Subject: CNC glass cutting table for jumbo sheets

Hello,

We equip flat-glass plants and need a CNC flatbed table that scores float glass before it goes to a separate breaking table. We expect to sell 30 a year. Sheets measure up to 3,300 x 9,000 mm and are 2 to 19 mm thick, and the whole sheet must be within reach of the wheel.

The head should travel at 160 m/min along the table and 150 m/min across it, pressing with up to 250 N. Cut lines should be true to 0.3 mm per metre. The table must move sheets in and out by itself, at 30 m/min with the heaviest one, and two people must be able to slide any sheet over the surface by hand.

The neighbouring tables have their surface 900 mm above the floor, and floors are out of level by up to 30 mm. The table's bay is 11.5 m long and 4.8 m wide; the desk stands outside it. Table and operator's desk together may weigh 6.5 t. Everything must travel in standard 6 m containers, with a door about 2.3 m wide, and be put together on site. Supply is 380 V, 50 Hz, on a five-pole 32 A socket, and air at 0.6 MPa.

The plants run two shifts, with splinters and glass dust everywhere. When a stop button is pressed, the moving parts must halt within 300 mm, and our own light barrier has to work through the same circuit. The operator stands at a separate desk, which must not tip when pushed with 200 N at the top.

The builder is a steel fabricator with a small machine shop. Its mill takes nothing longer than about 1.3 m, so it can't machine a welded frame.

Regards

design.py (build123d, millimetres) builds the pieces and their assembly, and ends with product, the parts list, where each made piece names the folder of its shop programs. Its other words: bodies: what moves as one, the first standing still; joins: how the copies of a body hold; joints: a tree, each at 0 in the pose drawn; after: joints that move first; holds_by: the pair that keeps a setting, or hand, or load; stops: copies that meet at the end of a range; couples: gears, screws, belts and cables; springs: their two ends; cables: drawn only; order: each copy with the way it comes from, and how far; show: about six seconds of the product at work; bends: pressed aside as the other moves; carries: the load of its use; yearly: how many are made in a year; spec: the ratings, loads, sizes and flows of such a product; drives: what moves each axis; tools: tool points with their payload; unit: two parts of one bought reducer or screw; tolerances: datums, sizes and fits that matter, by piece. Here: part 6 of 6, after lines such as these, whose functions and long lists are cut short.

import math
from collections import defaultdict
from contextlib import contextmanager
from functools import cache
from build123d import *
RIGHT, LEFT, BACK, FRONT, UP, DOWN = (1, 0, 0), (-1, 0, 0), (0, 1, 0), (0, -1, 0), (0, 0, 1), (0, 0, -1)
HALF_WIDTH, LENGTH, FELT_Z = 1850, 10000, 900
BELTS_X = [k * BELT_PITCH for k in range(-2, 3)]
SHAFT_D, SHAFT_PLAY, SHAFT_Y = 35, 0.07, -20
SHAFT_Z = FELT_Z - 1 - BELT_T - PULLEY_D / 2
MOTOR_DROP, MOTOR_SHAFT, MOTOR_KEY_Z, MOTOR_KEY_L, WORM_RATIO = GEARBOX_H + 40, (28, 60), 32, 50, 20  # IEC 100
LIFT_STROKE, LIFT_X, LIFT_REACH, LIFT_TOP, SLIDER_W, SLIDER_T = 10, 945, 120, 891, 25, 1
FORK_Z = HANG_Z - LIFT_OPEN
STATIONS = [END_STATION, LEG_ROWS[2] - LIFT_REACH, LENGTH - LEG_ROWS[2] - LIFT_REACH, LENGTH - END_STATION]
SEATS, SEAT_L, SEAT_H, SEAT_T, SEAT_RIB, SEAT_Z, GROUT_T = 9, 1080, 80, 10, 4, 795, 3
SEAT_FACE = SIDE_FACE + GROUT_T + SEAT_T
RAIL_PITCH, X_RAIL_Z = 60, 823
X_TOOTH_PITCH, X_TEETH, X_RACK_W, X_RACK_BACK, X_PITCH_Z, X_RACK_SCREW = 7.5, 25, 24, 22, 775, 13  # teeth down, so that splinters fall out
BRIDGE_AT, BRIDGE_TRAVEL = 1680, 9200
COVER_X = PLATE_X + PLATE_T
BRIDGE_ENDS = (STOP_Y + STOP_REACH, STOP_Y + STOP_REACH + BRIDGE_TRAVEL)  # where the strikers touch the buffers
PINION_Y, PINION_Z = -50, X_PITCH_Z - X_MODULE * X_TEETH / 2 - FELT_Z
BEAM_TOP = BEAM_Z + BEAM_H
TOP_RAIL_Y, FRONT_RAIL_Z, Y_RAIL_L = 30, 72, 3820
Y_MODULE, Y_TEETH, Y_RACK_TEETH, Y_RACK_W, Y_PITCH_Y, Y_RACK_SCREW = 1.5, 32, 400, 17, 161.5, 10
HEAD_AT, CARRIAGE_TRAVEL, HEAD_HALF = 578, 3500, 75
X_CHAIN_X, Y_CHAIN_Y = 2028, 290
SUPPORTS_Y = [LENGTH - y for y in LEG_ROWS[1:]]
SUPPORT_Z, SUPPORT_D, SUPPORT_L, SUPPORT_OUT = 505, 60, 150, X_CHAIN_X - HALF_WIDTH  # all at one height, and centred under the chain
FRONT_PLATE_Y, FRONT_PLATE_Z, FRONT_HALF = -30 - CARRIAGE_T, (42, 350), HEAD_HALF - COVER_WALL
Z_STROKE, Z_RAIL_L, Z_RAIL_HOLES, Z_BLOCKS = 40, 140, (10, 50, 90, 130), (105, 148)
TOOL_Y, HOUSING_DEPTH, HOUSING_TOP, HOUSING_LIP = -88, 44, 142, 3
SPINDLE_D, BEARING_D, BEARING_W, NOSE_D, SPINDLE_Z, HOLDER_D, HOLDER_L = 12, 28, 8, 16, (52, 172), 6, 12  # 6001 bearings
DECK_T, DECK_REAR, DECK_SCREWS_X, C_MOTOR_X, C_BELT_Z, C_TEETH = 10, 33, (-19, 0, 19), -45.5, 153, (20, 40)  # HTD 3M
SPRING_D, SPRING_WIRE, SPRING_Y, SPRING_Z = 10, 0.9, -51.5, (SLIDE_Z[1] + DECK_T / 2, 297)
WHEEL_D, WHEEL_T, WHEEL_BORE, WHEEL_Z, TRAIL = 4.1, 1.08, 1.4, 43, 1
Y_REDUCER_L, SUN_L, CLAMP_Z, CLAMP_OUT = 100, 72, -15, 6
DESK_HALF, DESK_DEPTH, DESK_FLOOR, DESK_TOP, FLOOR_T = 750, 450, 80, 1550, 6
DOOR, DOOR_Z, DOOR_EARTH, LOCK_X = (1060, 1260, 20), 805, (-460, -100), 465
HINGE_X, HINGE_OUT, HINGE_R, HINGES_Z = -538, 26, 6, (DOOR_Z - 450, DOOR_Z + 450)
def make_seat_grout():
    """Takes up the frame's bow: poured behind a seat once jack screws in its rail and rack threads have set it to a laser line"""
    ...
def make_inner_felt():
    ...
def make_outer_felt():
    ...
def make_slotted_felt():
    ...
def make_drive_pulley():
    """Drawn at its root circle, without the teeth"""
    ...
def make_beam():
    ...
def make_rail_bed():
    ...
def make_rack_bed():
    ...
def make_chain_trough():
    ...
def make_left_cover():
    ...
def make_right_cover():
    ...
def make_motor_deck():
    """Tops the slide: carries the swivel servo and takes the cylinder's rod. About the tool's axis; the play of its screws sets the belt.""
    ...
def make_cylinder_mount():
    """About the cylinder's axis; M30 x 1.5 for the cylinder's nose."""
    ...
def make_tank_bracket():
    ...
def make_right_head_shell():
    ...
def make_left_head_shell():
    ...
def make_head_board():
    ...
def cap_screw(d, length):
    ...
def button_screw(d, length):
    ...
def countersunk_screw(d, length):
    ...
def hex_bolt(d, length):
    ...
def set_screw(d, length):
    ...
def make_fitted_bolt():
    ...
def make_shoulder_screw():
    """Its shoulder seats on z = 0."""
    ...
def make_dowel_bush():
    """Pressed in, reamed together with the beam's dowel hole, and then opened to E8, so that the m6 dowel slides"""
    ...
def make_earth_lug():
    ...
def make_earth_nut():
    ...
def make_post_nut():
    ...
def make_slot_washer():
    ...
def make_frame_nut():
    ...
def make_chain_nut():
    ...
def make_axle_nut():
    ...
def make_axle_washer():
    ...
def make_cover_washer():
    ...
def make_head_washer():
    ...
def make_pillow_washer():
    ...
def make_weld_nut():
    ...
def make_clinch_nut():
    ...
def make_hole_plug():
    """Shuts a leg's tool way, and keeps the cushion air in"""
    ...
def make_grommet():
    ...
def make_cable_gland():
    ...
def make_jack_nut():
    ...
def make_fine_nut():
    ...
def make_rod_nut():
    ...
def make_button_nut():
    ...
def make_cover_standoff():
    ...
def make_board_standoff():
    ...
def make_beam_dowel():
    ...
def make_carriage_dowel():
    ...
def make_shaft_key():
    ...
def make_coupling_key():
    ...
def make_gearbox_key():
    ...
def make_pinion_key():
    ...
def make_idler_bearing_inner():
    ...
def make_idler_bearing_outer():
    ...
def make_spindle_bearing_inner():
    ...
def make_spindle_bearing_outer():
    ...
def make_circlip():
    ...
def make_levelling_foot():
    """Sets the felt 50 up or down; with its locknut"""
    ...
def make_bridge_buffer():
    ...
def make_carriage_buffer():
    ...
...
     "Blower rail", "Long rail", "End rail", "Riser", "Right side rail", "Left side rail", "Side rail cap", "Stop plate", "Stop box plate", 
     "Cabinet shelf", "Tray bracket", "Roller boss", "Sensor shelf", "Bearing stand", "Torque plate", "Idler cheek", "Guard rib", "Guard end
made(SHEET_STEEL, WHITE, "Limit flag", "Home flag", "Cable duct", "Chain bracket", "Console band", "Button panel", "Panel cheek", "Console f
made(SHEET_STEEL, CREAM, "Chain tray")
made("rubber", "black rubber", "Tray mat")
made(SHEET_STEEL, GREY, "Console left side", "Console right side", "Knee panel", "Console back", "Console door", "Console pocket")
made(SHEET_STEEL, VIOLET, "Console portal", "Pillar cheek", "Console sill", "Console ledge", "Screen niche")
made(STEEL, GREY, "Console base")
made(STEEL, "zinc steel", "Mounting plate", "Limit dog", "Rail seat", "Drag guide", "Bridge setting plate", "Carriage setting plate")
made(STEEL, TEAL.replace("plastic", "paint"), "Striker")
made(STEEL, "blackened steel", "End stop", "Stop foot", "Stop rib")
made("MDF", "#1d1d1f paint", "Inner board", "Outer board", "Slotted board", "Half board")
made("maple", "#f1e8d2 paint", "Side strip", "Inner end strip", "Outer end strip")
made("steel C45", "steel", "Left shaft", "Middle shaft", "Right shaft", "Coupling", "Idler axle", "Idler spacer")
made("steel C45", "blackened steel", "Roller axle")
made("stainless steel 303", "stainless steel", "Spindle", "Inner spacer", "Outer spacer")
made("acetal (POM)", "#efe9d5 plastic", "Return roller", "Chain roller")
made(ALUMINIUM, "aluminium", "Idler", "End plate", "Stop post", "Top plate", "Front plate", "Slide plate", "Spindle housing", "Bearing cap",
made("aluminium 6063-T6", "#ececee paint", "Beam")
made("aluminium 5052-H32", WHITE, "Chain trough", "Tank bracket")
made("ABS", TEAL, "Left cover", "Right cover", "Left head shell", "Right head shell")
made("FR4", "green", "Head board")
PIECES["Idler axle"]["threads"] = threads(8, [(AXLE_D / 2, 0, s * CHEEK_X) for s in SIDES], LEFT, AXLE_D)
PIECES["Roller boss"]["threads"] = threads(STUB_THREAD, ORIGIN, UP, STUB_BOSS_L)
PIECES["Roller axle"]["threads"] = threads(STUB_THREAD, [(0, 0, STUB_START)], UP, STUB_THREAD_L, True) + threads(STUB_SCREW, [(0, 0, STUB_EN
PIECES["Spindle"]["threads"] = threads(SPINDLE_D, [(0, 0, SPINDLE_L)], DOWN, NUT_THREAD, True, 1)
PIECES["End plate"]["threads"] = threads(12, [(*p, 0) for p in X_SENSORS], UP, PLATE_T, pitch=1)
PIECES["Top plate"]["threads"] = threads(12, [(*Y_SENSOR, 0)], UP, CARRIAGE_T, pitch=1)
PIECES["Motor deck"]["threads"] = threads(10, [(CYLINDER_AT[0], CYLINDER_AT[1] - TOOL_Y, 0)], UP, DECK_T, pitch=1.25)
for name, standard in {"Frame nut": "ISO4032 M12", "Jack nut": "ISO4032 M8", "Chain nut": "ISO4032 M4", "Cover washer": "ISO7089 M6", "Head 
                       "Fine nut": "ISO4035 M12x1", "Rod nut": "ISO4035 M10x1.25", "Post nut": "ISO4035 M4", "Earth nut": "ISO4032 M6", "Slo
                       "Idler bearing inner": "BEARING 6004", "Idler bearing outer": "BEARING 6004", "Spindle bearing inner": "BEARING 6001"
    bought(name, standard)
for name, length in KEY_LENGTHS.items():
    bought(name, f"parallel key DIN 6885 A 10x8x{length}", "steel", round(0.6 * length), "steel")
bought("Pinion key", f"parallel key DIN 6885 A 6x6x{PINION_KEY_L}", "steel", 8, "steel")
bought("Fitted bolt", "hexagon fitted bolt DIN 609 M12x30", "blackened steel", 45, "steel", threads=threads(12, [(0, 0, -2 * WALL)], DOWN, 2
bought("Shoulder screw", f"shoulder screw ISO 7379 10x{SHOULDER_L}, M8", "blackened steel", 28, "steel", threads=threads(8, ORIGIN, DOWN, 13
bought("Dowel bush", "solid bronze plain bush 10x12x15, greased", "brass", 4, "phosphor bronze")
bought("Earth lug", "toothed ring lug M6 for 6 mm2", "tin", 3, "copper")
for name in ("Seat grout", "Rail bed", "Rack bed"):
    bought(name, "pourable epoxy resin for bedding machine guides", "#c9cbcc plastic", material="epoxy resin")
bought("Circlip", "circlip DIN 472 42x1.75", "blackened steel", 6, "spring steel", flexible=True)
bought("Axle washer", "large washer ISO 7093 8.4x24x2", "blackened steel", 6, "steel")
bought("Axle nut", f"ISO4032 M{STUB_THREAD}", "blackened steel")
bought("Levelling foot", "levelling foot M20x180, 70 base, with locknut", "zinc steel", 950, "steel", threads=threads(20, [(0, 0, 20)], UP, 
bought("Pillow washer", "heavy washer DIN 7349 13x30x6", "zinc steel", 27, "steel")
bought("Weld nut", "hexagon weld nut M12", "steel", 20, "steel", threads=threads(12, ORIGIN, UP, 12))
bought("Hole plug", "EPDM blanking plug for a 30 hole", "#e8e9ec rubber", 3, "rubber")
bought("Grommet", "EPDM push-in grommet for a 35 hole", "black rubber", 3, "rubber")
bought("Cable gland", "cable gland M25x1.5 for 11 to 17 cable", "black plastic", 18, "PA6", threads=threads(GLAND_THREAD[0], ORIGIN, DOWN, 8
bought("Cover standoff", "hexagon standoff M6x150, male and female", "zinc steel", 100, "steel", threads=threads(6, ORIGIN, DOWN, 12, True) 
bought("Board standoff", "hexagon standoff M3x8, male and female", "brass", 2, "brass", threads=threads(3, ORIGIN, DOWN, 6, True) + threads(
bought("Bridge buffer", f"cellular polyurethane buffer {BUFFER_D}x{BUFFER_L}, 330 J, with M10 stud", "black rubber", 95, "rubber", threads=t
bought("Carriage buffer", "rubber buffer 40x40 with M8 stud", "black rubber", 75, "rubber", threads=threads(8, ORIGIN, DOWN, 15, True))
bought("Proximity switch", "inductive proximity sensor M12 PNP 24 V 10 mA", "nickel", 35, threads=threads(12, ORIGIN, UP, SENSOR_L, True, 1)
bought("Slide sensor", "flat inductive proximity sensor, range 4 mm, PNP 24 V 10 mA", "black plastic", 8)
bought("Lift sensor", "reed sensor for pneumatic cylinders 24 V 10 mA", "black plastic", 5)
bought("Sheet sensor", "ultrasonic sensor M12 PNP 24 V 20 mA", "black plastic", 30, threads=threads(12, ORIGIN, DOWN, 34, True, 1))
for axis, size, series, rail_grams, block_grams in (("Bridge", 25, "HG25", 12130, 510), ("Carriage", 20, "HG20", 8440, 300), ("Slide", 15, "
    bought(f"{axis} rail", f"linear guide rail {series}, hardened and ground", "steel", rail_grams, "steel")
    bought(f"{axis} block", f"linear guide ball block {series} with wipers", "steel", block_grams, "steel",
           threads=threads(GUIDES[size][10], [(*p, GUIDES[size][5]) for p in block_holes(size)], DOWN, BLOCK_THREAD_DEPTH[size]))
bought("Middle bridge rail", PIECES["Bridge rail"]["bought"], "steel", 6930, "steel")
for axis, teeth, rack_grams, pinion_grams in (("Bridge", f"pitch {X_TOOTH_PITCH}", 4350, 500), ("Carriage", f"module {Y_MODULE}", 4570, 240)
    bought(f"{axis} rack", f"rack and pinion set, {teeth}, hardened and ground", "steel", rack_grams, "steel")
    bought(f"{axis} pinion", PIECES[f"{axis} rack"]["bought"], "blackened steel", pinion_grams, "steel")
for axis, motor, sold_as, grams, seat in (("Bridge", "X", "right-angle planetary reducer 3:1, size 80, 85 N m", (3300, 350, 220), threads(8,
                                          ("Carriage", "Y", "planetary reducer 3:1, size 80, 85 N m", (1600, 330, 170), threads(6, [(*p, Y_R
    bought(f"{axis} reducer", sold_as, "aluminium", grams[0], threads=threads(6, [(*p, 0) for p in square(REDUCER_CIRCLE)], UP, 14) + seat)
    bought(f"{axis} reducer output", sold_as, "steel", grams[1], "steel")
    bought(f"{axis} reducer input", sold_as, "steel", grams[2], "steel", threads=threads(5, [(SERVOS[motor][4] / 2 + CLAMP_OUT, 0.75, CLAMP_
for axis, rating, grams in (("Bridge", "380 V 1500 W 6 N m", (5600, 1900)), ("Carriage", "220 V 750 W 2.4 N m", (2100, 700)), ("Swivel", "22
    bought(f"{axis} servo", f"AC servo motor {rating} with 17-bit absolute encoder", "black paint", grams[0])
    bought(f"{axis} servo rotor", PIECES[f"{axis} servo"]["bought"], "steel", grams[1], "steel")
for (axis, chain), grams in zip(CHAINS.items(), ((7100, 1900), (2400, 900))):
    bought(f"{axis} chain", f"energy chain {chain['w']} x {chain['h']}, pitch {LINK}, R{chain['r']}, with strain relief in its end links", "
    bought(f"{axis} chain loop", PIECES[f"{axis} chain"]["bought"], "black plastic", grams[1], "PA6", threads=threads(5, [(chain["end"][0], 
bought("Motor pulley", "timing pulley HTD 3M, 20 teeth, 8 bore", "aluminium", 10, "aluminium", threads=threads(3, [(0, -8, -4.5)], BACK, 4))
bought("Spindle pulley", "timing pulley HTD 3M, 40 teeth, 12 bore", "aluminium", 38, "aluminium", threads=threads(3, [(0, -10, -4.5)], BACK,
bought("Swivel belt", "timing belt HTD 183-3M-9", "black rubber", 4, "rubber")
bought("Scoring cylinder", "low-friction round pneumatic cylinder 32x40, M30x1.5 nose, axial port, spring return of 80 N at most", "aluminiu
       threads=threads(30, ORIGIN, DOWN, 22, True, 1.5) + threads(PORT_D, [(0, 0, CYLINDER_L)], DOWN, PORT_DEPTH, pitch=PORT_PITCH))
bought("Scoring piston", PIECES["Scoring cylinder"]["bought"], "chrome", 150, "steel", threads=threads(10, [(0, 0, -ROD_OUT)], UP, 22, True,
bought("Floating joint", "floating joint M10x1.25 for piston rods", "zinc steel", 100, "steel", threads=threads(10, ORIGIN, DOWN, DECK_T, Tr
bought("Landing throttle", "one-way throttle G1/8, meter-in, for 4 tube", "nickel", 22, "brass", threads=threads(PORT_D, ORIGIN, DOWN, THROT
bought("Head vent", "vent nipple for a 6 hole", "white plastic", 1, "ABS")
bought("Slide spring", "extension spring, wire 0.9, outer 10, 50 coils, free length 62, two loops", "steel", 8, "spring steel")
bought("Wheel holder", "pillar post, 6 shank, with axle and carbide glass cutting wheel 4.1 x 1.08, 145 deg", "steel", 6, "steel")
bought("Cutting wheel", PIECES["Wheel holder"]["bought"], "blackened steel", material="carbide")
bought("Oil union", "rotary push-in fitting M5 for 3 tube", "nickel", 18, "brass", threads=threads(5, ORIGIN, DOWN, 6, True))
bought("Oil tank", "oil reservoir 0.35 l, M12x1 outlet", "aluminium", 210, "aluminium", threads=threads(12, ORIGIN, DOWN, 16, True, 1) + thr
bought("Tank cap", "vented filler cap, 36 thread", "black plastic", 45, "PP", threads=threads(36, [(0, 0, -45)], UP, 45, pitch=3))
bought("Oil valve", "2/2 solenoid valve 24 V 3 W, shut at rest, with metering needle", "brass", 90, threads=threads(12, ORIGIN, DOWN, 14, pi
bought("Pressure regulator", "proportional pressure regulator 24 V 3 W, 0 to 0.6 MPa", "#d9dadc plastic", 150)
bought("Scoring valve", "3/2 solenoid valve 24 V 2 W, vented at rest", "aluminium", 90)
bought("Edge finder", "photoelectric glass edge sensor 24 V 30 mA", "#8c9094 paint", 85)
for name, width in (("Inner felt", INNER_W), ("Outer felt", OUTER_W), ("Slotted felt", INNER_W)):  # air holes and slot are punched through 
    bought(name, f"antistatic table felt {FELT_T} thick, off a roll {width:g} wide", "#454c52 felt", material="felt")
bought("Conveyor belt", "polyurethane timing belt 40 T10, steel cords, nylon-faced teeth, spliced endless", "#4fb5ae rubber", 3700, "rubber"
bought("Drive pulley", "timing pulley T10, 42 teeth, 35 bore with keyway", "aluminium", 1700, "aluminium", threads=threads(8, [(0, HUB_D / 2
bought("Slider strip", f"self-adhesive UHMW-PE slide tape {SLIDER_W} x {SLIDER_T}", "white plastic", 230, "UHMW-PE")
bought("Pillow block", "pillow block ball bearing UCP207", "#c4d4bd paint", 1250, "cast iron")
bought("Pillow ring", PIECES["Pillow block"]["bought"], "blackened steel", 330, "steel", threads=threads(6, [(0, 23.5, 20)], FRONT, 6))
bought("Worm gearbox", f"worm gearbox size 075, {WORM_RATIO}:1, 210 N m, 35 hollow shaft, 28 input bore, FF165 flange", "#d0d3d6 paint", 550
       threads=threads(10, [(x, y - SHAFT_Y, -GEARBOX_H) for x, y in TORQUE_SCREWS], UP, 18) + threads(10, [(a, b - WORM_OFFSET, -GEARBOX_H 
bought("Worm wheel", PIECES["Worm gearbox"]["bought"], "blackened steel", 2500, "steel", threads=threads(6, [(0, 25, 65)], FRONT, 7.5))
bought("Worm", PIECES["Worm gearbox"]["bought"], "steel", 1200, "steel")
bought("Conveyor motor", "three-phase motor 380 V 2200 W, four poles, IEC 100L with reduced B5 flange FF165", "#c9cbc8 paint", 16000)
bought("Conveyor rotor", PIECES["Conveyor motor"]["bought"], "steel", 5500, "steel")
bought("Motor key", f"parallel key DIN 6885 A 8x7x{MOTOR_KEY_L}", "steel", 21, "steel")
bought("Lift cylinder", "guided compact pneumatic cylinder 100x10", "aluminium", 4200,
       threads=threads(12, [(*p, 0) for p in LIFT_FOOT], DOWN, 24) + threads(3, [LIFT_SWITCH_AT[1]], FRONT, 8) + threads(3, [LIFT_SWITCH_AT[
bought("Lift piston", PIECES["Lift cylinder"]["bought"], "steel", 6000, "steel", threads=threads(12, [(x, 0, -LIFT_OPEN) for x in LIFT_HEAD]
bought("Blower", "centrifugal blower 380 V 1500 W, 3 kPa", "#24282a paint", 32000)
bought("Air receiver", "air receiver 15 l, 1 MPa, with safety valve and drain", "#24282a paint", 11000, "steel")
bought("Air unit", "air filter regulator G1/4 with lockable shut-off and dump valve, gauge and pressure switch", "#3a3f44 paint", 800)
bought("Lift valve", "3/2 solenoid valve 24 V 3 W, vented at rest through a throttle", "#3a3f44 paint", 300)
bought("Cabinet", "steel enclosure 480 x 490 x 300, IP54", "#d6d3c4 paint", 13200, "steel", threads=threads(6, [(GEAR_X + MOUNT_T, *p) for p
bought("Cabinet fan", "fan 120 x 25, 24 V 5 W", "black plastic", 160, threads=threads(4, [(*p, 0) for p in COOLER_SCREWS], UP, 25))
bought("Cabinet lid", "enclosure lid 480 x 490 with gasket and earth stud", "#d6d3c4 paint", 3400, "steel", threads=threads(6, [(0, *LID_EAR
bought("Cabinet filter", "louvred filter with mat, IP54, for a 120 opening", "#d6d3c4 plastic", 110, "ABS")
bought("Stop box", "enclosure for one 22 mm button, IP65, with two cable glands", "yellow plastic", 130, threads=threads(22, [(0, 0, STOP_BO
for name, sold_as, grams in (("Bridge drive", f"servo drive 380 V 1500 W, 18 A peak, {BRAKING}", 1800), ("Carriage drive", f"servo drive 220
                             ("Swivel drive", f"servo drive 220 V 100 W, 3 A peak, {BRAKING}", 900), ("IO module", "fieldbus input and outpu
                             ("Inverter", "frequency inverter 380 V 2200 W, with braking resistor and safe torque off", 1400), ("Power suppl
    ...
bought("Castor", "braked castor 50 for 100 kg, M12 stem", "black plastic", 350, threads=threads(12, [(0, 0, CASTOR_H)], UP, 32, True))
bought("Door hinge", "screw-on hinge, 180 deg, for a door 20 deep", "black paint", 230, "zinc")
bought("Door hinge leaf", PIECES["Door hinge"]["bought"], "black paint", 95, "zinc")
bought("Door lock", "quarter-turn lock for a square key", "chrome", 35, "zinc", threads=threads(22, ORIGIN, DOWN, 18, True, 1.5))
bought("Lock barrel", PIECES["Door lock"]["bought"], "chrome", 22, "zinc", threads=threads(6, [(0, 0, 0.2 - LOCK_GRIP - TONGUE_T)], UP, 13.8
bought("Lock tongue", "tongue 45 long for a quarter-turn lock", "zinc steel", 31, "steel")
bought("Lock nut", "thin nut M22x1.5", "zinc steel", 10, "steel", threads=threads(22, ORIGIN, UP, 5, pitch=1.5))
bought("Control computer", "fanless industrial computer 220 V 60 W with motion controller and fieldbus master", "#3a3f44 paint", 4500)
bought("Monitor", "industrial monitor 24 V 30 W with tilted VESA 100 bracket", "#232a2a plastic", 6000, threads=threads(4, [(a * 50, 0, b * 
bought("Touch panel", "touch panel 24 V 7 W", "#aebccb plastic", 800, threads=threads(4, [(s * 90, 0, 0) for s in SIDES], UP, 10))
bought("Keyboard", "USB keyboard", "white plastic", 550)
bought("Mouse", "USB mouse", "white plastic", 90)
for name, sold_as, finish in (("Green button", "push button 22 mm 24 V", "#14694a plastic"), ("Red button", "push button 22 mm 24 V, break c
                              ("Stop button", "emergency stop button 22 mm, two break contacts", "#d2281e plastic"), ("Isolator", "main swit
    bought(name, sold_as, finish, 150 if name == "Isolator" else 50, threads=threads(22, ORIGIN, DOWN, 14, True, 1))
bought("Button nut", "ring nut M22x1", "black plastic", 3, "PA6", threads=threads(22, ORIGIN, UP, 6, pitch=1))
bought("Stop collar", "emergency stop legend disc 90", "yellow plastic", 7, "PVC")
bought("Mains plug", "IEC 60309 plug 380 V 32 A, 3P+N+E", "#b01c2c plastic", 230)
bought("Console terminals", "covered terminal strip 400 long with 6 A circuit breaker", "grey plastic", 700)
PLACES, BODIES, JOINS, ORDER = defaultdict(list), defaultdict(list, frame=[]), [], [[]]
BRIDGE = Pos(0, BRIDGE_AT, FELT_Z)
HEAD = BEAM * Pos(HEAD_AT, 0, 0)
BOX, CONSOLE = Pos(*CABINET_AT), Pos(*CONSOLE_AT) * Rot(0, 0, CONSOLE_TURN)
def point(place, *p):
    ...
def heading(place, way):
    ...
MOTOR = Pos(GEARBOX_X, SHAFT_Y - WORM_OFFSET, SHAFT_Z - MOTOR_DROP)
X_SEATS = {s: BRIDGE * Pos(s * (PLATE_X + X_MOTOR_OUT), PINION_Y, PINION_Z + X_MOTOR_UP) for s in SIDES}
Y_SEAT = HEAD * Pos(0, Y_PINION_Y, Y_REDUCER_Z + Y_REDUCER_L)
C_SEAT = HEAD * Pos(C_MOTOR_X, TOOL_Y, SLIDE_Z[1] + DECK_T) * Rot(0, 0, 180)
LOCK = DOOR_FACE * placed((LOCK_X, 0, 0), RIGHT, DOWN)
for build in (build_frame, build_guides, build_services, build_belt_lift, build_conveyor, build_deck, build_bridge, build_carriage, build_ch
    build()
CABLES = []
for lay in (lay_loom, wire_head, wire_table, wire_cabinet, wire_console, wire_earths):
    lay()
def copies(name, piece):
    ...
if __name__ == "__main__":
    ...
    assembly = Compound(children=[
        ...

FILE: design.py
        *copies("Motor deck", make_motor_deck()),  # Motor deck
        *copies("Cylinder mount", make_cylinder_mount()),  # Cylinder mount
        *copies("Beam", make_beam()),  # Beam
        *copies("Chain trough", make_chain_trough()),  # Chain trough
        *copies("Tank bracket", make_tank_bracket()),  # Tank bracket
        *copies("Left cover", make_left_cover()),  # Left cover
        *copies("Right cover", make_right_cover()),  # Right cover
        *copies("Left head shell", make_left_head_shell()),  # Left head shell
        *copies("Right head shell", make_right_head_shell()),  # Right head shell
        *copies("Head board", make_head_board()),  # Head board
        *copies("Frame nut", make_frame_nut()),  # Frame nut
        *copies("Jack nut", make_jack_nut()),  # Jack nut
        *copies("Chain nut", make_chain_nut()),  # Chain nut
        *copies("Cover washer", make_cover_washer()),  # Cover washer
        *copies("Head washer", make_head_washer()),  # Head washer
        *copies("Clinch nut", make_clinch_nut()),  # Clinch nut
        *copies("Fine nut", make_fine_nut()),  # Fine nut
        *copies("Rod nut", make_rod_nut()),  # Rod nut
        *copies("Post nut", make_post_nut()),  # Post nut
        *copies("Earth nut", make_earth_nut()),  # Earth nut
        *copies("Slot washer", make_slot_washer()),  # Slot washer
        *copies("Beam dowel", make_beam_dowel()),  # Beam dowel
        *copies("Carriage dowel", make_carriage_dowel()),  # Carriage dowel
        *copies("Idler bearing inner", make_idler_bearing_inner()),  # Idler bearing inner
        *copies("Idler bearing outer", make_idler_bearing_outer()),  # Idler bearing outer
        *copies("Spindle bearing inner", make_spindle_bearing_inner()),  # Spindle bearing inner
        *copies("Spindle bearing outer", make_spindle_bearing_outer()),  # Spindle bearing outer
        *copies("Shaft key", make_shaft_key()),  # Shaft key
        *copies("Coupling key", make_coupling_key()),  # Coupling key
        *copies("Gearbox key", make_gearbox_key()),  # Gearbox key
        *copies("Pinion key", make_pinion_key()),  # Pinion key
        *copies("Fitted bolt", make_fitted_bolt()),  # Fitted bolt
        *copies("Shoulder screw", make_shoulder_screw()),  # Shoulder screw
        *copies("Dowel bush", make_dowel_bush()),  # Dowel bush
        *copies("Earth lug", make_earth_lug()),  # Earth lug
        *copies("Seat grout", make_seat_grout()),  # Seat grout
        *copies("Rail bed", make_rail_bed()),  # Rail bed
        *copies("Rack bed", make_rack_bed()),  # Rack bed
        *copies("Circlip", make_circlip()),  # Circlip
        *copies("Axle washer", make_axle_washer()),  # Axle washer
        *copies("Axle nut", make_axle_nut()),  # Axle nut
        *copies("Levelling foot", make_levelling_foot()),  # Levelling foot
        *copies("Pillow washer", make_pillow_washer()),  # Pillow washer
        *copies("Weld nut", make_weld_nut()),  # Weld nut
        *copies("Hole plug", make_hole_plug()),  # Hole plug
        *copies("Grommet", make_grommet()),  # Grommet
        *copies("Cable gland", make_cable_gland()),  # Cable gland
        *copies("Cover standoff", make_cover_standoff()),  # Cover standoff
        *copies("Board standoff", make_board_standoff()),  # Board standoff
        *copies("Bridge buffer", make_bridge_buffer()),  # Bridge buffer
        *copies("Carriage buffer", make_carriage_buffer()),  # Carriage buffer
        *copies("Proximity switch", make_proximity_switch()),  # Proximity switch
        *copies("Slide sensor", make_slide_sensor()),  # Slide sensor
        *copies("Lift sensor", make_lift_sensor()),  # Lift sensor
        *copies("Sheet sensor", make_sheet_sensor()),  # Sheet sensor
        *copies("Bridge rail", make_bridge_rail()),  # Bridge rail
        *copies("Bridge block", make_bridge_block()),  # Bridge block
        *copies("Carriage rail", make_carriage_rail()),  # Carriage rail
        *copies("Carriage block", make_carriage_block()),  # Carriage block
        *copies("Slide rail", make_slide_rail()),  # Slide rail
        *copies("Slide block", make_slide_block()),  # Slide block
        *copies("Middle bridge rail", make_middle_bridge_rail()),  # Middle bridge rail
        *copies("Bridge rack", make_bridge_rack()),  # Bridge rack
        *copies("Bridge pinion", make_bridge_pinion()),  # Bridge pinion
        *copies("Carriage rack", make_carriage_rack()),  # Carriage rack
        *copies("Carriage pinion", make_carriage_pinion()),  # Carriage pinion
        *copies("Bridge reducer", make_bridge_reducer()),  # Bridge reducer
        *copies("Bridge reducer output", make_bridge_reducer_output()),  # Bridge reducer output
        *copies("Bridge reducer input", make_bridge_reducer_input()),  # Bridge reducer input
        *copies("Carriage reducer", make_carriage_reducer()),  # Carriage reducer
        *copies("Carriage reducer output", make_carriage_reducer_output()),  # Carriage reducer output
        *copies("Carriage reducer input", make_carriage_reducer_input()),  # Carriage reducer input
        *copies("Bridge servo", make_bridge_servo()),  # Bridge servo
        *copies("Bridge servo rotor", make_bridge_servo_rotor()),  # Bridge servo rotor
        *copies("Carriage servo", make_carriage_servo()),  # Carriage servo
        *copies("Carriage servo rotor", make_carriage_servo_rotor()),  # Carriage servo rotor
        *copies("Swivel servo", make_swivel_servo()),  # Swivel servo
        *copies("Swivel servo rotor", make_swivel_servo_rotor()),  # Swivel servo rotor
        *copies("Bridge chain", make_bridge_chain()),  # Bridge chain
        *copies("Bridge chain loop", make_bridge_chain_loop()),  # Bridge chain loop
        *copies("Carriage chain", make_carriage_chain()),  # Carriage chain
        *copies("Carriage chain loop", make_carriage_chain_loop()),  # Carriage chain loop
        *copies("Motor pulley", make_motor_pulley()),  # Motor pulley
        *copies("Spindle pulley", make_spindle_pulley()),  # Spindle pulley
        *copies("Swivel belt", make_swivel_belt()),  # Swivel belt
        *copies("Scoring cylinder", make_scoring_cylinder()),  # Scoring cylinder
        *copies("Scoring piston", make_scoring_piston()),  # Scoring piston
        *copies("Floating joint", make_floating_joint()),  # Floating joint
        *copies("Landing throttle", make_landing_throttle()),  # Landing throttle
        *copies("Head vent", make_head_vent()),  # Head vent
        *copies("Slide spring", make_slide_spring()),  # Slide spring
        *copies("Wheel holder", make_wheel_holder()),  # Wheel holder
        *copies("Cutting wheel", make_cutting_wheel()),  # Cutting wheel
        *copies("Oil union", make_oil_union()),  # Oil union
        *copies("Oil tank", make_oil_tank()),  # Oil tank
        *copies("Tank cap", make_tank_cap()),  # Tank cap
        *copies("Oil valve", make_oil_valve()),  # Oil valve
        *copies("Pressure regulator", make_pressure_regulator()),  # Pressure regulator
        *copies("Scoring valve", make_scoring_valve()),  # Scoring valve
        *copies("Edge finder", make_edge_finder()),  # Edge finder
        *copies("Inner felt", make_inner_felt()),  # Inner felt
        *copies("Outer felt", make_outer_felt()),  # Outer felt
        *copies("Slotted felt", make_slotted_felt()),  # Slotted felt
        *copies("Conveyor belt", make_conveyor_belt()),  # Conveyor belt
        *copies("Drive pulley", make_drive_pulley()),  # Drive pulley
        *copies("Slider strip", make_slider_strip()),  # Slider strip
        *copies("Pillow block", make_pillow_block()),  # Pillow block
        *copies("Pillow ring", make_pillow_ring()),  # Pillow ring
        *copies("Worm gearbox", make_worm_gearbox()),  # Worm gearbox
        *copies("Worm wheel", make_worm_wheel()),  # Worm wheel
        *copies("Worm", make_worm()),  # Worm
        *copies("Conveyor motor", make_conveyor_motor()),  # Conveyor motor
        *copies("Conveyor rotor", make_conveyor_rotor()),  # Conveyor rotor
        *copies("Motor key", make_motor_key()),  # Motor key
        *copies("Lift cylinder", make_lift_cylinder()),  # Lift cylinder
        *copies("Lift piston", make_lift_piston()),  # Lift piston
        *copies("Blower", make_blower()),  # Blower
        *copies("Air receiver", make_air_receiver()),  # Air receiver
        *copies("Air unit", make_air_unit()),  # Air unit
        *copies("Lift valve", make_lift_valve()),  # Lift valve
        *copies("Cabinet", make_cabinet()),  # Cabinet
        *copies("Cabinet fan", make_cabinet_fan()),  # Cabinet fan
        *copies("Cabinet lid", make_cabinet_lid()),  # Cabinet lid
        *copies("Cabinet filter", make_cabinet_filter()),  # Cabinet filter
        *copies("Stop box", make_stop_box()),  # Stop box
        *copies("Bridge drive", make_bridge_drive()),  # Bridge drive
        *copies("Carriage drive", make_carriage_drive()),  # Carriage drive
        *copies("Swivel drive", make_swivel_drive()),  # Swivel drive
        *copies("IO module", make_io_module()),  # IO module
        *copies("Inverter", make_inverter()),  # Inverter
        *copies("Power supply", make_power_supply()),  # Power supply
        *copies("Safety relay", make_safety_relay()),  # Safety relay
        *copies("Contactor", make_contactor()),  # Contactor
        *copies("Fuse block", make_fuse_block()),  # Fuse block
        *copies("Blower starter", make_blower_starter()),  # Blower starter
        *copies("Terminal block", make_terminal_block()),  # Terminal block
        *copies("Castor", make_castor()),  # Castor
        *copies("Door hinge", make_door_hinge()),  # Door hinge
        *copies("Door hinge leaf", make_door_hinge_leaf()),  # Door hinge leaf
        *copies("Door lock", make_door_lock()),  # Door lock
        *copies("Lock barrel", make_lock_barrel()),  # Lock barrel
        *copies("Lock tongue", make_lock_tongue()),  # Lock tongue
        *copies("Lock nut", make_lock_nut()),  # Lock nut
        *copies("Control computer", make_control_computer()),  # Control computer
        *copies("Monitor", make_monitor()),  # Monitor
        *copies("Touch panel", make_touch_panel()),  # Touch panel
        *copies("Keyboard", make_keyboard()),  # Keyboard
        *copies("Mouse", make_mouse()),  # Mouse
        *copies("Green button", make_green_button()),  # Green button
        *copies("Red button", make_red_button()),  # Red button
        *copies("Jog button", make_jog_button()),  # Jog button
        *copies("Stop button", make_stop_button()),  # Stop button
        *copies("Isolator", make_isolator()),  # Isolator
        *copies("Button nut", make_button_nut()),  # Button nut
        *copies("Stop collar", make_stop_collar()),  # Stop collar
        *copies("Mains plug", make_mains_plug()),  # Mains plug
        *copies("Console terminals", make_console_terminals()),  # Console terminals
        *copies("Cap screw M6x10", cap_screw(6, 10)),  # Cap screw M6x10
        *copies("Cap screw M6x6", cap_screw(6, 6)),  # Cap screw M6x6
        *copies("Cap screw M4x8", cap_screw(4, 8)),  # Cap screw M4x8
        *copies("Button screw M4x30", button_screw(4, 30)),  # Button screw M4x30
        *copies("Cap screw M6x12", cap_screw(6, 12)),  # Cap screw M6x12
        *copies("Cap screw M8x12", cap_screw(8, 12)),  # Cap screw M8x12
        *copies("Button screw M4x8", button_screw(4, 8)),  # Button screw M4x8
        *copies("Button screw M6x12", button_screw(6, 12)),  # Button screw M6x12
        *copies("Cap screw M6x22", cap_screw(6, 22)),  # Cap screw M6x22
        *copies("Cap screw M6x25", cap_screw(6, 25)),  # Cap screw M6x25
        *copies("Cap screw M10x25", cap_screw(10, 25)),  # Cap screw M10x25
        *copies("Cap screw M8x20", cap_screw(8, 20)),  # Cap screw M8x20
        *copies("Cap screw M5x14", cap_screw(5, 14)),  # Cap screw M5x14
        *copies("Cap screw M5x8", cap_screw(5, 8)),  # Cap screw M5x8
        *copies("Cap screw M12x25", cap_screw(12, 25)),  # Cap screw M12x25
        *copies("Cap screw M3x12", cap_screw(3, 12)),  # Cap screw M3x12
        *copies("Cap screw M12x30", cap_screw(12, 30)),  # Cap screw M12x30
        *copies("Cap screw M8x90", cap_screw(8, 90)),  # Cap screw M8x90
        *copies("Cap screw M6x30", cap_screw(6, 30)),  # Cap screw M6x30
        *copies("Cap screw M8x16", cap_screw(8, 16)),  # Cap screw M8x16
        *copies("Set screw M8x12", set_screw(8, 12)),  # Set screw M8x12
        *copies("Set screw M6x6", set_screw(6, 6)),  # Set screw M6x6
        *copies("Cap screw M12x45", cap_screw(12, 45)),  # Cap screw M12x45
        *copies("Cap screw M10x30", cap_screw(10, 30)),  # Cap screw M10x30
        *copies("Hex bolt M10x25", hex_bolt(10, 25)),  # Hex bolt M10x25
        *copies("Hex bolt M8x80", hex_bolt(8, 80)),  # Hex bolt M8x80
        *copies("Countersunk screw M4x30", countersunk_screw(4, 30)),  # Countersunk screw M4x30
        *copies("Countersunk screw M5x70", countersunk_screw(5, 70)),  # Countersunk screw M5x70
        *copies("Countersunk screw M6x20", countersunk_screw(6, 20)),  # Countersunk screw M6x20
        *copies("Cap screw M8x30", cap_screw(8, 30)),  # Cap screw M8x30
        *copies("Cap screw M8x25", cap_screw(8, 25)),  # Cap screw M8x25
        *copies("Cap screw M5x20", cap_screw(5, 20)),  # Cap screw M5x20
        *copies("Cap screw M5x25", cap_screw(5, 25)),  # Cap screw M5x25
        *copies("Countersunk screw M5x12", countersunk_screw(5, 12)),  # Countersunk screw M5x12
        *copies("Cap screw M8x35", cap_screw(8, 35)),  # Cap screw M8x35
        *copies("Cap screw M5x16", cap_screw(5, 16)),  # Cap screw M5x16
        *copies("Button screw M5x8", button_screw(5, 8)),  # Button screw M5x8
        *copies("Cap screw M5x12", cap_screw(5, 12)),  # Cap screw M5x12
        *copies("Cap screw M5x18", cap_screw(5, 18)),  # Cap screw M5x18
        *copies("Cap screw M6x20", cap_screw(6, 20)),  # Cap screw M6x20
        *copies("Cap screw M3x25", cap_screw(3, 25)),  # Cap screw M3x25
        *copies("Cap screw M3x8", cap_screw(3, 8)),  # Cap screw M3x8
        *copies("Set screw M3x4", set_screw(3, 4)),  # Set screw M3x4
        *copies("Set screw M3x5", set_screw(3, 5)),  # Set screw M3x5
        *copies("Cap screw M4x50", cap_screw(4, 50)),  # Cap screw M4x50
        *copies("Cap screw M4x12", cap_screw(4, 12)),  # Cap screw M4x12
        *copies("Button screw M4x14", button_screw(4, 14)),  # Button screw M4x14
        *copies("Cap screw M4x16", cap_screw(4, 16)),  # Cap screw M4x16
        *copies("Button screw M4x20", button_screw(4, 20)),  # Button screw M4x20
        *copies("Cap screw M3x20", cap_screw(3, 20)),  # Cap screw M3x20
        *copies("Cap screw M3x6", cap_screw(3, 6)),  # Cap screw M3x6
        *copies("Button screw M6x16", button_screw(6, 16)),  # Button screw M6x16
        *copies("Button screw M4x12", button_screw(4, 12)),  # Button screw M4x12
        *copies("Hex bolt M12x30", hex_bolt(12, 30)),  # Hex bolt M12x30
        *copies("Countersunk screw M6x35", countersunk_screw(6, 35)),  # Countersunk screw M6x35
        *copies("Countersunk screw M6x16", countersunk_screw(6, 16)),  # Countersunk screw M6x16
    ])

BRIDGE_RANGE = [y - BRIDGE_AT for y in BRIDGE_ENDS]
CARRIAGE_RANGE = [s * CARRIAGE_TRAVEL / 2 - HEAD_AT for s in (-1, 1)]
WHEEL_AT = point(HEAD, 0, TOOL_Y + TRAIL, WHEEL_Z)
SCORING = -36  # the wheel on 5 mm glass
GLASS_KG, STATION_SHARES = 1400, (0.15, 0.35, 0.35, 0.15)  # a sheet of 3300 x 9000 x 19
ENDS = [(1, "right", 1), (-1, "left", 2)]

product = {
    "name": "CNC glass cutting table",
    "yearly": 30,

    "pieces": PIECES,
    "bodies": dict(BODIES),
    "joins": JOINS,
    "joints": [
        {"name": "bridge", "type": "slide", "on": "frame", "moves": "bridge", "at": (SEAT_FACE, BRIDGE_AT, X_RAIL_Z), "axis": BACK, "range": BRIDGE_RANGE},
        {"name": "carriage", "type": "slide", "on": "bridge", "moves": "carriage", "at": point(HEAD, 0, TOP_RAIL_Y, BEAM_TOP), "axis": RIGHT, "range": CARRIAGE_RANGE},
        {"name": "wheel lift", "type": "slide", "on": "carriage", "moves": "slide", "at": point(HEAD, 0, FRONT_PLATE_Y, Z_BLOCKS[0]), "axis": UP, "range": [-Z_STROKE, 0]},
        {"name": "swivel", "type": "hinge", "on": "slide", "moves": "spindle", "at": point(HEAD, 0, TOOL_Y, HOUSING_TOP), "axis": UP, "range": [-180, 180]},
        {"name": "wheel", "type": "hinge", "on": "spindle", "moves": "wheel", "at": WHEEL_AT, "axis": RIGHT},
        {"name": "conveyor", "type": "hinge", "on": "frame", "moves": "drive shaft", "at": (0, SHAFT_Y, SHAFT_Z), "axis": RIGHT},
        {"name": "conveyor rotor", "type": "hinge", "on": "frame", "moves": "conveyor rotor", "at": point(MOTOR), "axis": UP},
        {"name": "belt lift", "type": "slide", "on": "frame", "moves": "belt lift", "at": (LIFT_X, STATIONS[0], FORK_Z), "axis": UP, "range": [0, LIFT_STROKE]},
        *[{"name": f"idler {k}", "type": "hinge", "on": "frame", "moves": f"idler {k}", "at": (x, LENGTH - SHAFT_Y, SHAFT_Z), "axis": RIGHT} for k, x in enumerate(BELTS_X, 1)],
        *[{"name": f"chain roller {k}", "type": "hinge", "on": "frame", "moves": f"chain roller {k}", "at": (X_CHAIN_X, y, SUPPORT_Z), "axis": RIGHT} for k, y in enumerate(SUPPORTS_Y, 1)],
        *[{"name": f"{side} pinion", "type": "hinge", "on": "bridge", "moves": f"{side} pinion", "at": point(BRIDGE, s * COVER_X, PINION_Y, PINION_Z), "axis": RIGHT} for s, side, _ in ENDS],
        *[{"name": f"{side} rotor", "type": "hinge", "on": "bridge", "moves": f"{side} rotor", "at": point(X_SEATS[s]), "axis": UP} for s, side, _ in ENDS],
        {"name": "carriage pinion", "type": "hinge", "on": "carriage", "moves": "carriage pinion", "at": point(Y_SEAT, 0, 0, -Y_REDUCER_L), "axis": UP},
        {"name": "carriage rotor", "type": "hinge", "on": "carriage", "moves": "carriage rotor", "at": point(Y_SEAT), "axis": UP},
        {"name": "swivel rotor", "type": "hinge", "on": "slide", "moves": "swivel rotor", "at": point(C_SEAT), "axis": UP},
        {"name": "console door", "type": "hinge", "on": "frame", "moves": "console door", "at": point(CONSOLE, HINGE_X, DESK_DEPTH + HINGE_OUT, DOOR_Z), "axis": UP, "range": [0, 180],
         "after": {"door lock": 90}, "holds_by": ["Lock tongue-1", "Console back-1"]},
        {"name": "door lock", "type": "hinge", "on": "console door", "moves": "door lock", "at": point(LOCK), "axis": heading(LOCK, UP), "range": [0, 90], "holds_by": ["Lock barrel-1", "Door lock-1"]},
    ],
    "stops": [
        {"joint": "bridge", "at": BRIDGE_RANGE[0], "between": ["Striker-1", "Bridge buffer-1"]},
        {"joint": "bridge", "at": BRIDGE_RANGE[1], "between": ["Striker-2", "Bridge buffer-2"]},
        {"joint": "carriage", "at": CARRIAGE_RANGE[0], "between": ["Top plate-1", "Carriage buffer-2"]},
        {"joint": "carriage", "at": CARRIAGE_RANGE[1], "between": ["Top plate-1", "Carriage buffer-1"]},
        *[{"joint": "wheel lift", "at": at, "between": ["Scoring piston-1", "Scoring cylinder-1"]} for at in (-Z_STROKE, 0)],
        *[{"joint": "belt lift", "at": at, "between": ["Lift piston-1", "Lift cylinder-1"]} for at in (0, LIFT_STROKE)],
        {"joint": "console door", "at": 0, "between": ["Console door-1", "Console back-1"]},
        {"joint": "console door", "at": 180, "between": ["Door hinge leaf-1", "Door hinge-1"]},
    ],
    "couples": [
        *[{"follows": f"{side} pinion", "drive": "bridge", "ratio": 360 / (X_TOOTH_PITCH * X_TEETH), "between": [f"Bridge pinion-{k}", f"Bridge rack-{SEATS * (k - 1) + 2}"], "unit": True} for _, side, k in ENDS],
        *[{"follows": f"{side} rotor", "drive": f"{side} pinion", "ratio": 3 * s, "between": [f"Bridge reducer input-{k}", f"Bridge reducer output-{k}"], "unit": True} for s, side, k in ENDS],
        {"follows": "carriage pinion", "drive": "carriage", "ratio": 360 / (math.pi * Y_MODULE * Y_TEETH), "between": ["Carriage pinion-1", "Carriage rack-1"], "unit": True},
        {"follows": "carriage rotor", "drive": "carriage pinion", "ratio": 3, "between": ["Carriage reducer input-1", "Carriage reducer output-1"], "unit": True},
        {"follows": "conveyor rotor", "drive": "conveyor", "ratio": WORM_RATIO, "between": ["Worm-1", "Worm wheel-1"], "unit": True},
        {"follows": "swivel rotor", "drive": "swivel", "between": ["Motor pulley-1", "Spindle pulley-1"], "belt": "Swivel belt-1"},
        *[{"follows": f"idler {k}", "drive": "conveyor", "between": [f"Idler-{k}", f"Drive pulley-{k}"], "belt": f"Conveyor belt-{k}"} for k in range(1, 6)],
    ],
    "drives": [
        # Two servos of 6 N m (18 peak), 3:1 at 95 %, on pinions of radius 30; the left one is slaved to the right and isn't named
        {"joint": "bridge", "by": ["Bridge servo-1", "Bridge servo rotor-1"], "rated": 1140, "peak": 3420, "speed": 2667},
        # 2.4 N m (7.2 peak), 3:1 at 95 %, radius 24.
        {"joint": "carriage", "by": ["Carriage servo-1", "Carriage servo rotor-1"], "rated": 285, "peak": 855, "speed": 2500},
        # 32 bore at 0.6 MPa, less 102 N for both springs; the regulator holds it to 250 N, at 0.44 MPa.
        {"joint": "wheel lift", "by": ["Scoring cylinder-1", "Scoring piston-1"], "rated": 380, "peak": 380, "speed": 300},
        {"joint": "swivel", "by": ["Swivel servo-1", "Swivel servo rotor-1"], "rated": 0.6, "peak": 1.8, "speed": 3600},
        # 2.2 kW at 1420 rpm, 20:1 at 78 %, is 230 N m; the gearbox is rated 210. The heaviest sheet drags with 187 N m at a friction of 0.2 and runs at 30 m/min; lighter ones at 38, on 64 Hz.
        {"joint": "conveyor", "by": ["Conveyor motor-1", "Conveyor rotor-1"], "rated": 210, "peak": 300, "speed": 426},
        # Eight cylinders of 100 bore with 30 rods, pulling at 0.6 MPa; only one is named
        {"joint": "belt lift", "by": ["Lift cylinder-1", "Lift piston-1"], "rated": 34000, "peak": 34000, "speed": 10},
    ],
    "tools": [{"on": "Cutting wheel-1", "at": point(HEAD, 0, TOOL_Y + TRAIL, WHEEL_Z - WHEEL_D / 2), "payload_kg": 0},  # the wheel presses and carries nothing
              # The sheet lies on the belts; its weight is given by station
              *[{"on": f"Lift cross beam-{k}", "at": (0, y, FORK_Z), "payload_kg": round(GLASS_KG * share)} for k, (y, share) in enumerate(zip(STATIONS, STATION_SHARES), 1)]],
    "bends": [[f"Conveyor belt-{k}", under] for k in range(1, 6) for under in (f"Slider strip-{k}", f"Lift beam-{2 * k - 1}", f"Lift beam-{2 * k}")],
    "springs": [{"copy": "Slide spring-1", "from": ["carriage", point(HEAD, C_MOTOR_X, SPRING_Y, SPRING_Z[1] + 2)], "to": ["slide", point(HEAD, C_MOTOR_X, SPRING_Y, SPRING_Z[0] - 2)]}],
    # Rails. 380 V, three phases, neutral and earth, 32 A: mains plug, isolator, console terminals, power cable, cabinet socket, breaker, two contactors in series, fuse block.
    #   Inverter, blower starter and each bridge drive have a 16 A way of that block and a lead of their own.
    #   220 V, one phase and neutral: a 10 A way of the fuse block each for carriage drive and swivel drive; 6 A from the console terminals, ahead of the contactors, for the computer.
    #   24 V, 5 A: power supply on the 4 A fuse behind the breaker, for safety relay, IO module, the drives' logic, console and, through its 2 A fuse, the head board.
    #   Earth: studs on console, its door, mounting plate, cabinet with frame, its lid, both end plates and the head; each motor through its cable's fourth core.
    #   Air, 0.6 MPa: plug, shut-off valve and regulator of the air unit, receiver; from there the lift valve, and through both chains the head's regulator, scoring valve and throttle.
    # The computer in the console interpolates the axes, and masters the fieldbus of drives and IO module through the control cable.
    # Bridge servos, 5.4 A and 16 A peak: a bridge drive each (18 A), 4 x 1.5 mm2 and an encoder cable, through the bridge chain; the left pair goes on along the trough.
    # Carriage servo, 4.4 A and 13 A peak: carriage drive (15 A), 4 x 0.75 mm2; swivel servo, 0.9 A and 2.8 A peak: swivel drive (3 A), 4 x 0.5 mm2; these and their
    #   encoder cables pass both chains. Without power each servo drive shorts its motor through its dynamic brake, springs lift the wheel and the belts sink onto their stops.
    # Head board: one eight-core cable from the IO module; it feeds oil valve, scoring valve and regulator, and reads edge finder, slide sensor and carriage limit switch.
    # Bridge switches, lift sensors, sheet sensor, pressure switch and lift valve: IO module, a lead each. No rapid or conveyor move starts unless the wheel is up, no score unless the belts are down.
    #   The left pair is looped on to inputs of both bridge drives. The first on a flag, 300 before the buffers, brakes to 0.8 m/s, which takes 200; the second, 30 before them, stops in 25.
    # Conveyor motor, 4.9 A: inverter, 4 x 1.5 mm2. Blowers, 3.4 A each: blower starter, 4 x 1.5 mm2.
    # Cabinet fan, 0.2 A: power supply, two cores.
    # Five stop buttons, two on the console and three on the table, lie in series on both channels of the safety relay: stop category 1. Its instant contacts order a quick stop on a lead to
    #   each drive and the inverter (bridge: 0.15 s and 190 mm, into the braking resistors) and drop the IO module's outputs; 0.5 s later the delayed ones open safe torque off and both contactors.
    #   The bridge has no guard: the site's light barrier goes into the same loop.
    "cables": CABLES,
    "tolerances": {"together": [["End plate", "Beam"], ["Top plate", "Front plate"]]},
    "order": ORDER[0],
    "show": [
        {"move": {"belt lift": LIFT_STROKE, "carriage": -1400}, "seconds": 1},
        {"move": {"conveyor": -500}, "seconds": 0.9},
        {"move": {"belt lift": 0, "wheel lift": SCORING, "swivel": 180}, "seconds": 1},
        {"move": {"bridge": 3600}, "seconds": 2.3},
        {"move": {"wheel lift": 0, "swivel": 90}, "seconds": 0.3},
        {"move": {"wheel lift": SCORING}, "seconds": 0.6},
        {"move": {"carriage": 400}, "seconds": 1.2},
        {"move": {"wheel lift": 0, "swivel": 0}, "seconds": 0.3},
        {"move": {"bridge": 0, "carriage": 0}, "seconds": 2.3},
    ],
    "carries": [{"on": [f"{name}-{k + 1}" for name in ("Inner felt", "Outer felt", "Slotted felt") for k in range(len(PLACES[name]))], "newtons": 10 * GLASS_KG}],
    "spec": {"grams": 5900000, "volts": 380, "watts": 9300, "loads": [{"on": "Wheel holder-1", "newtons": 250, "way": UP, "at": WHEEL_AT}],
             "flows": [{"of": "oil", "bar": 0.02, "in": point(HEAD, 0, TOOL_Y, SPINDLE_Z[1] + 30), "out": point(HEAD, 0, TOOL_Y, SPINDLE_Z[0] - 4), "bore": 0.8}]},
}
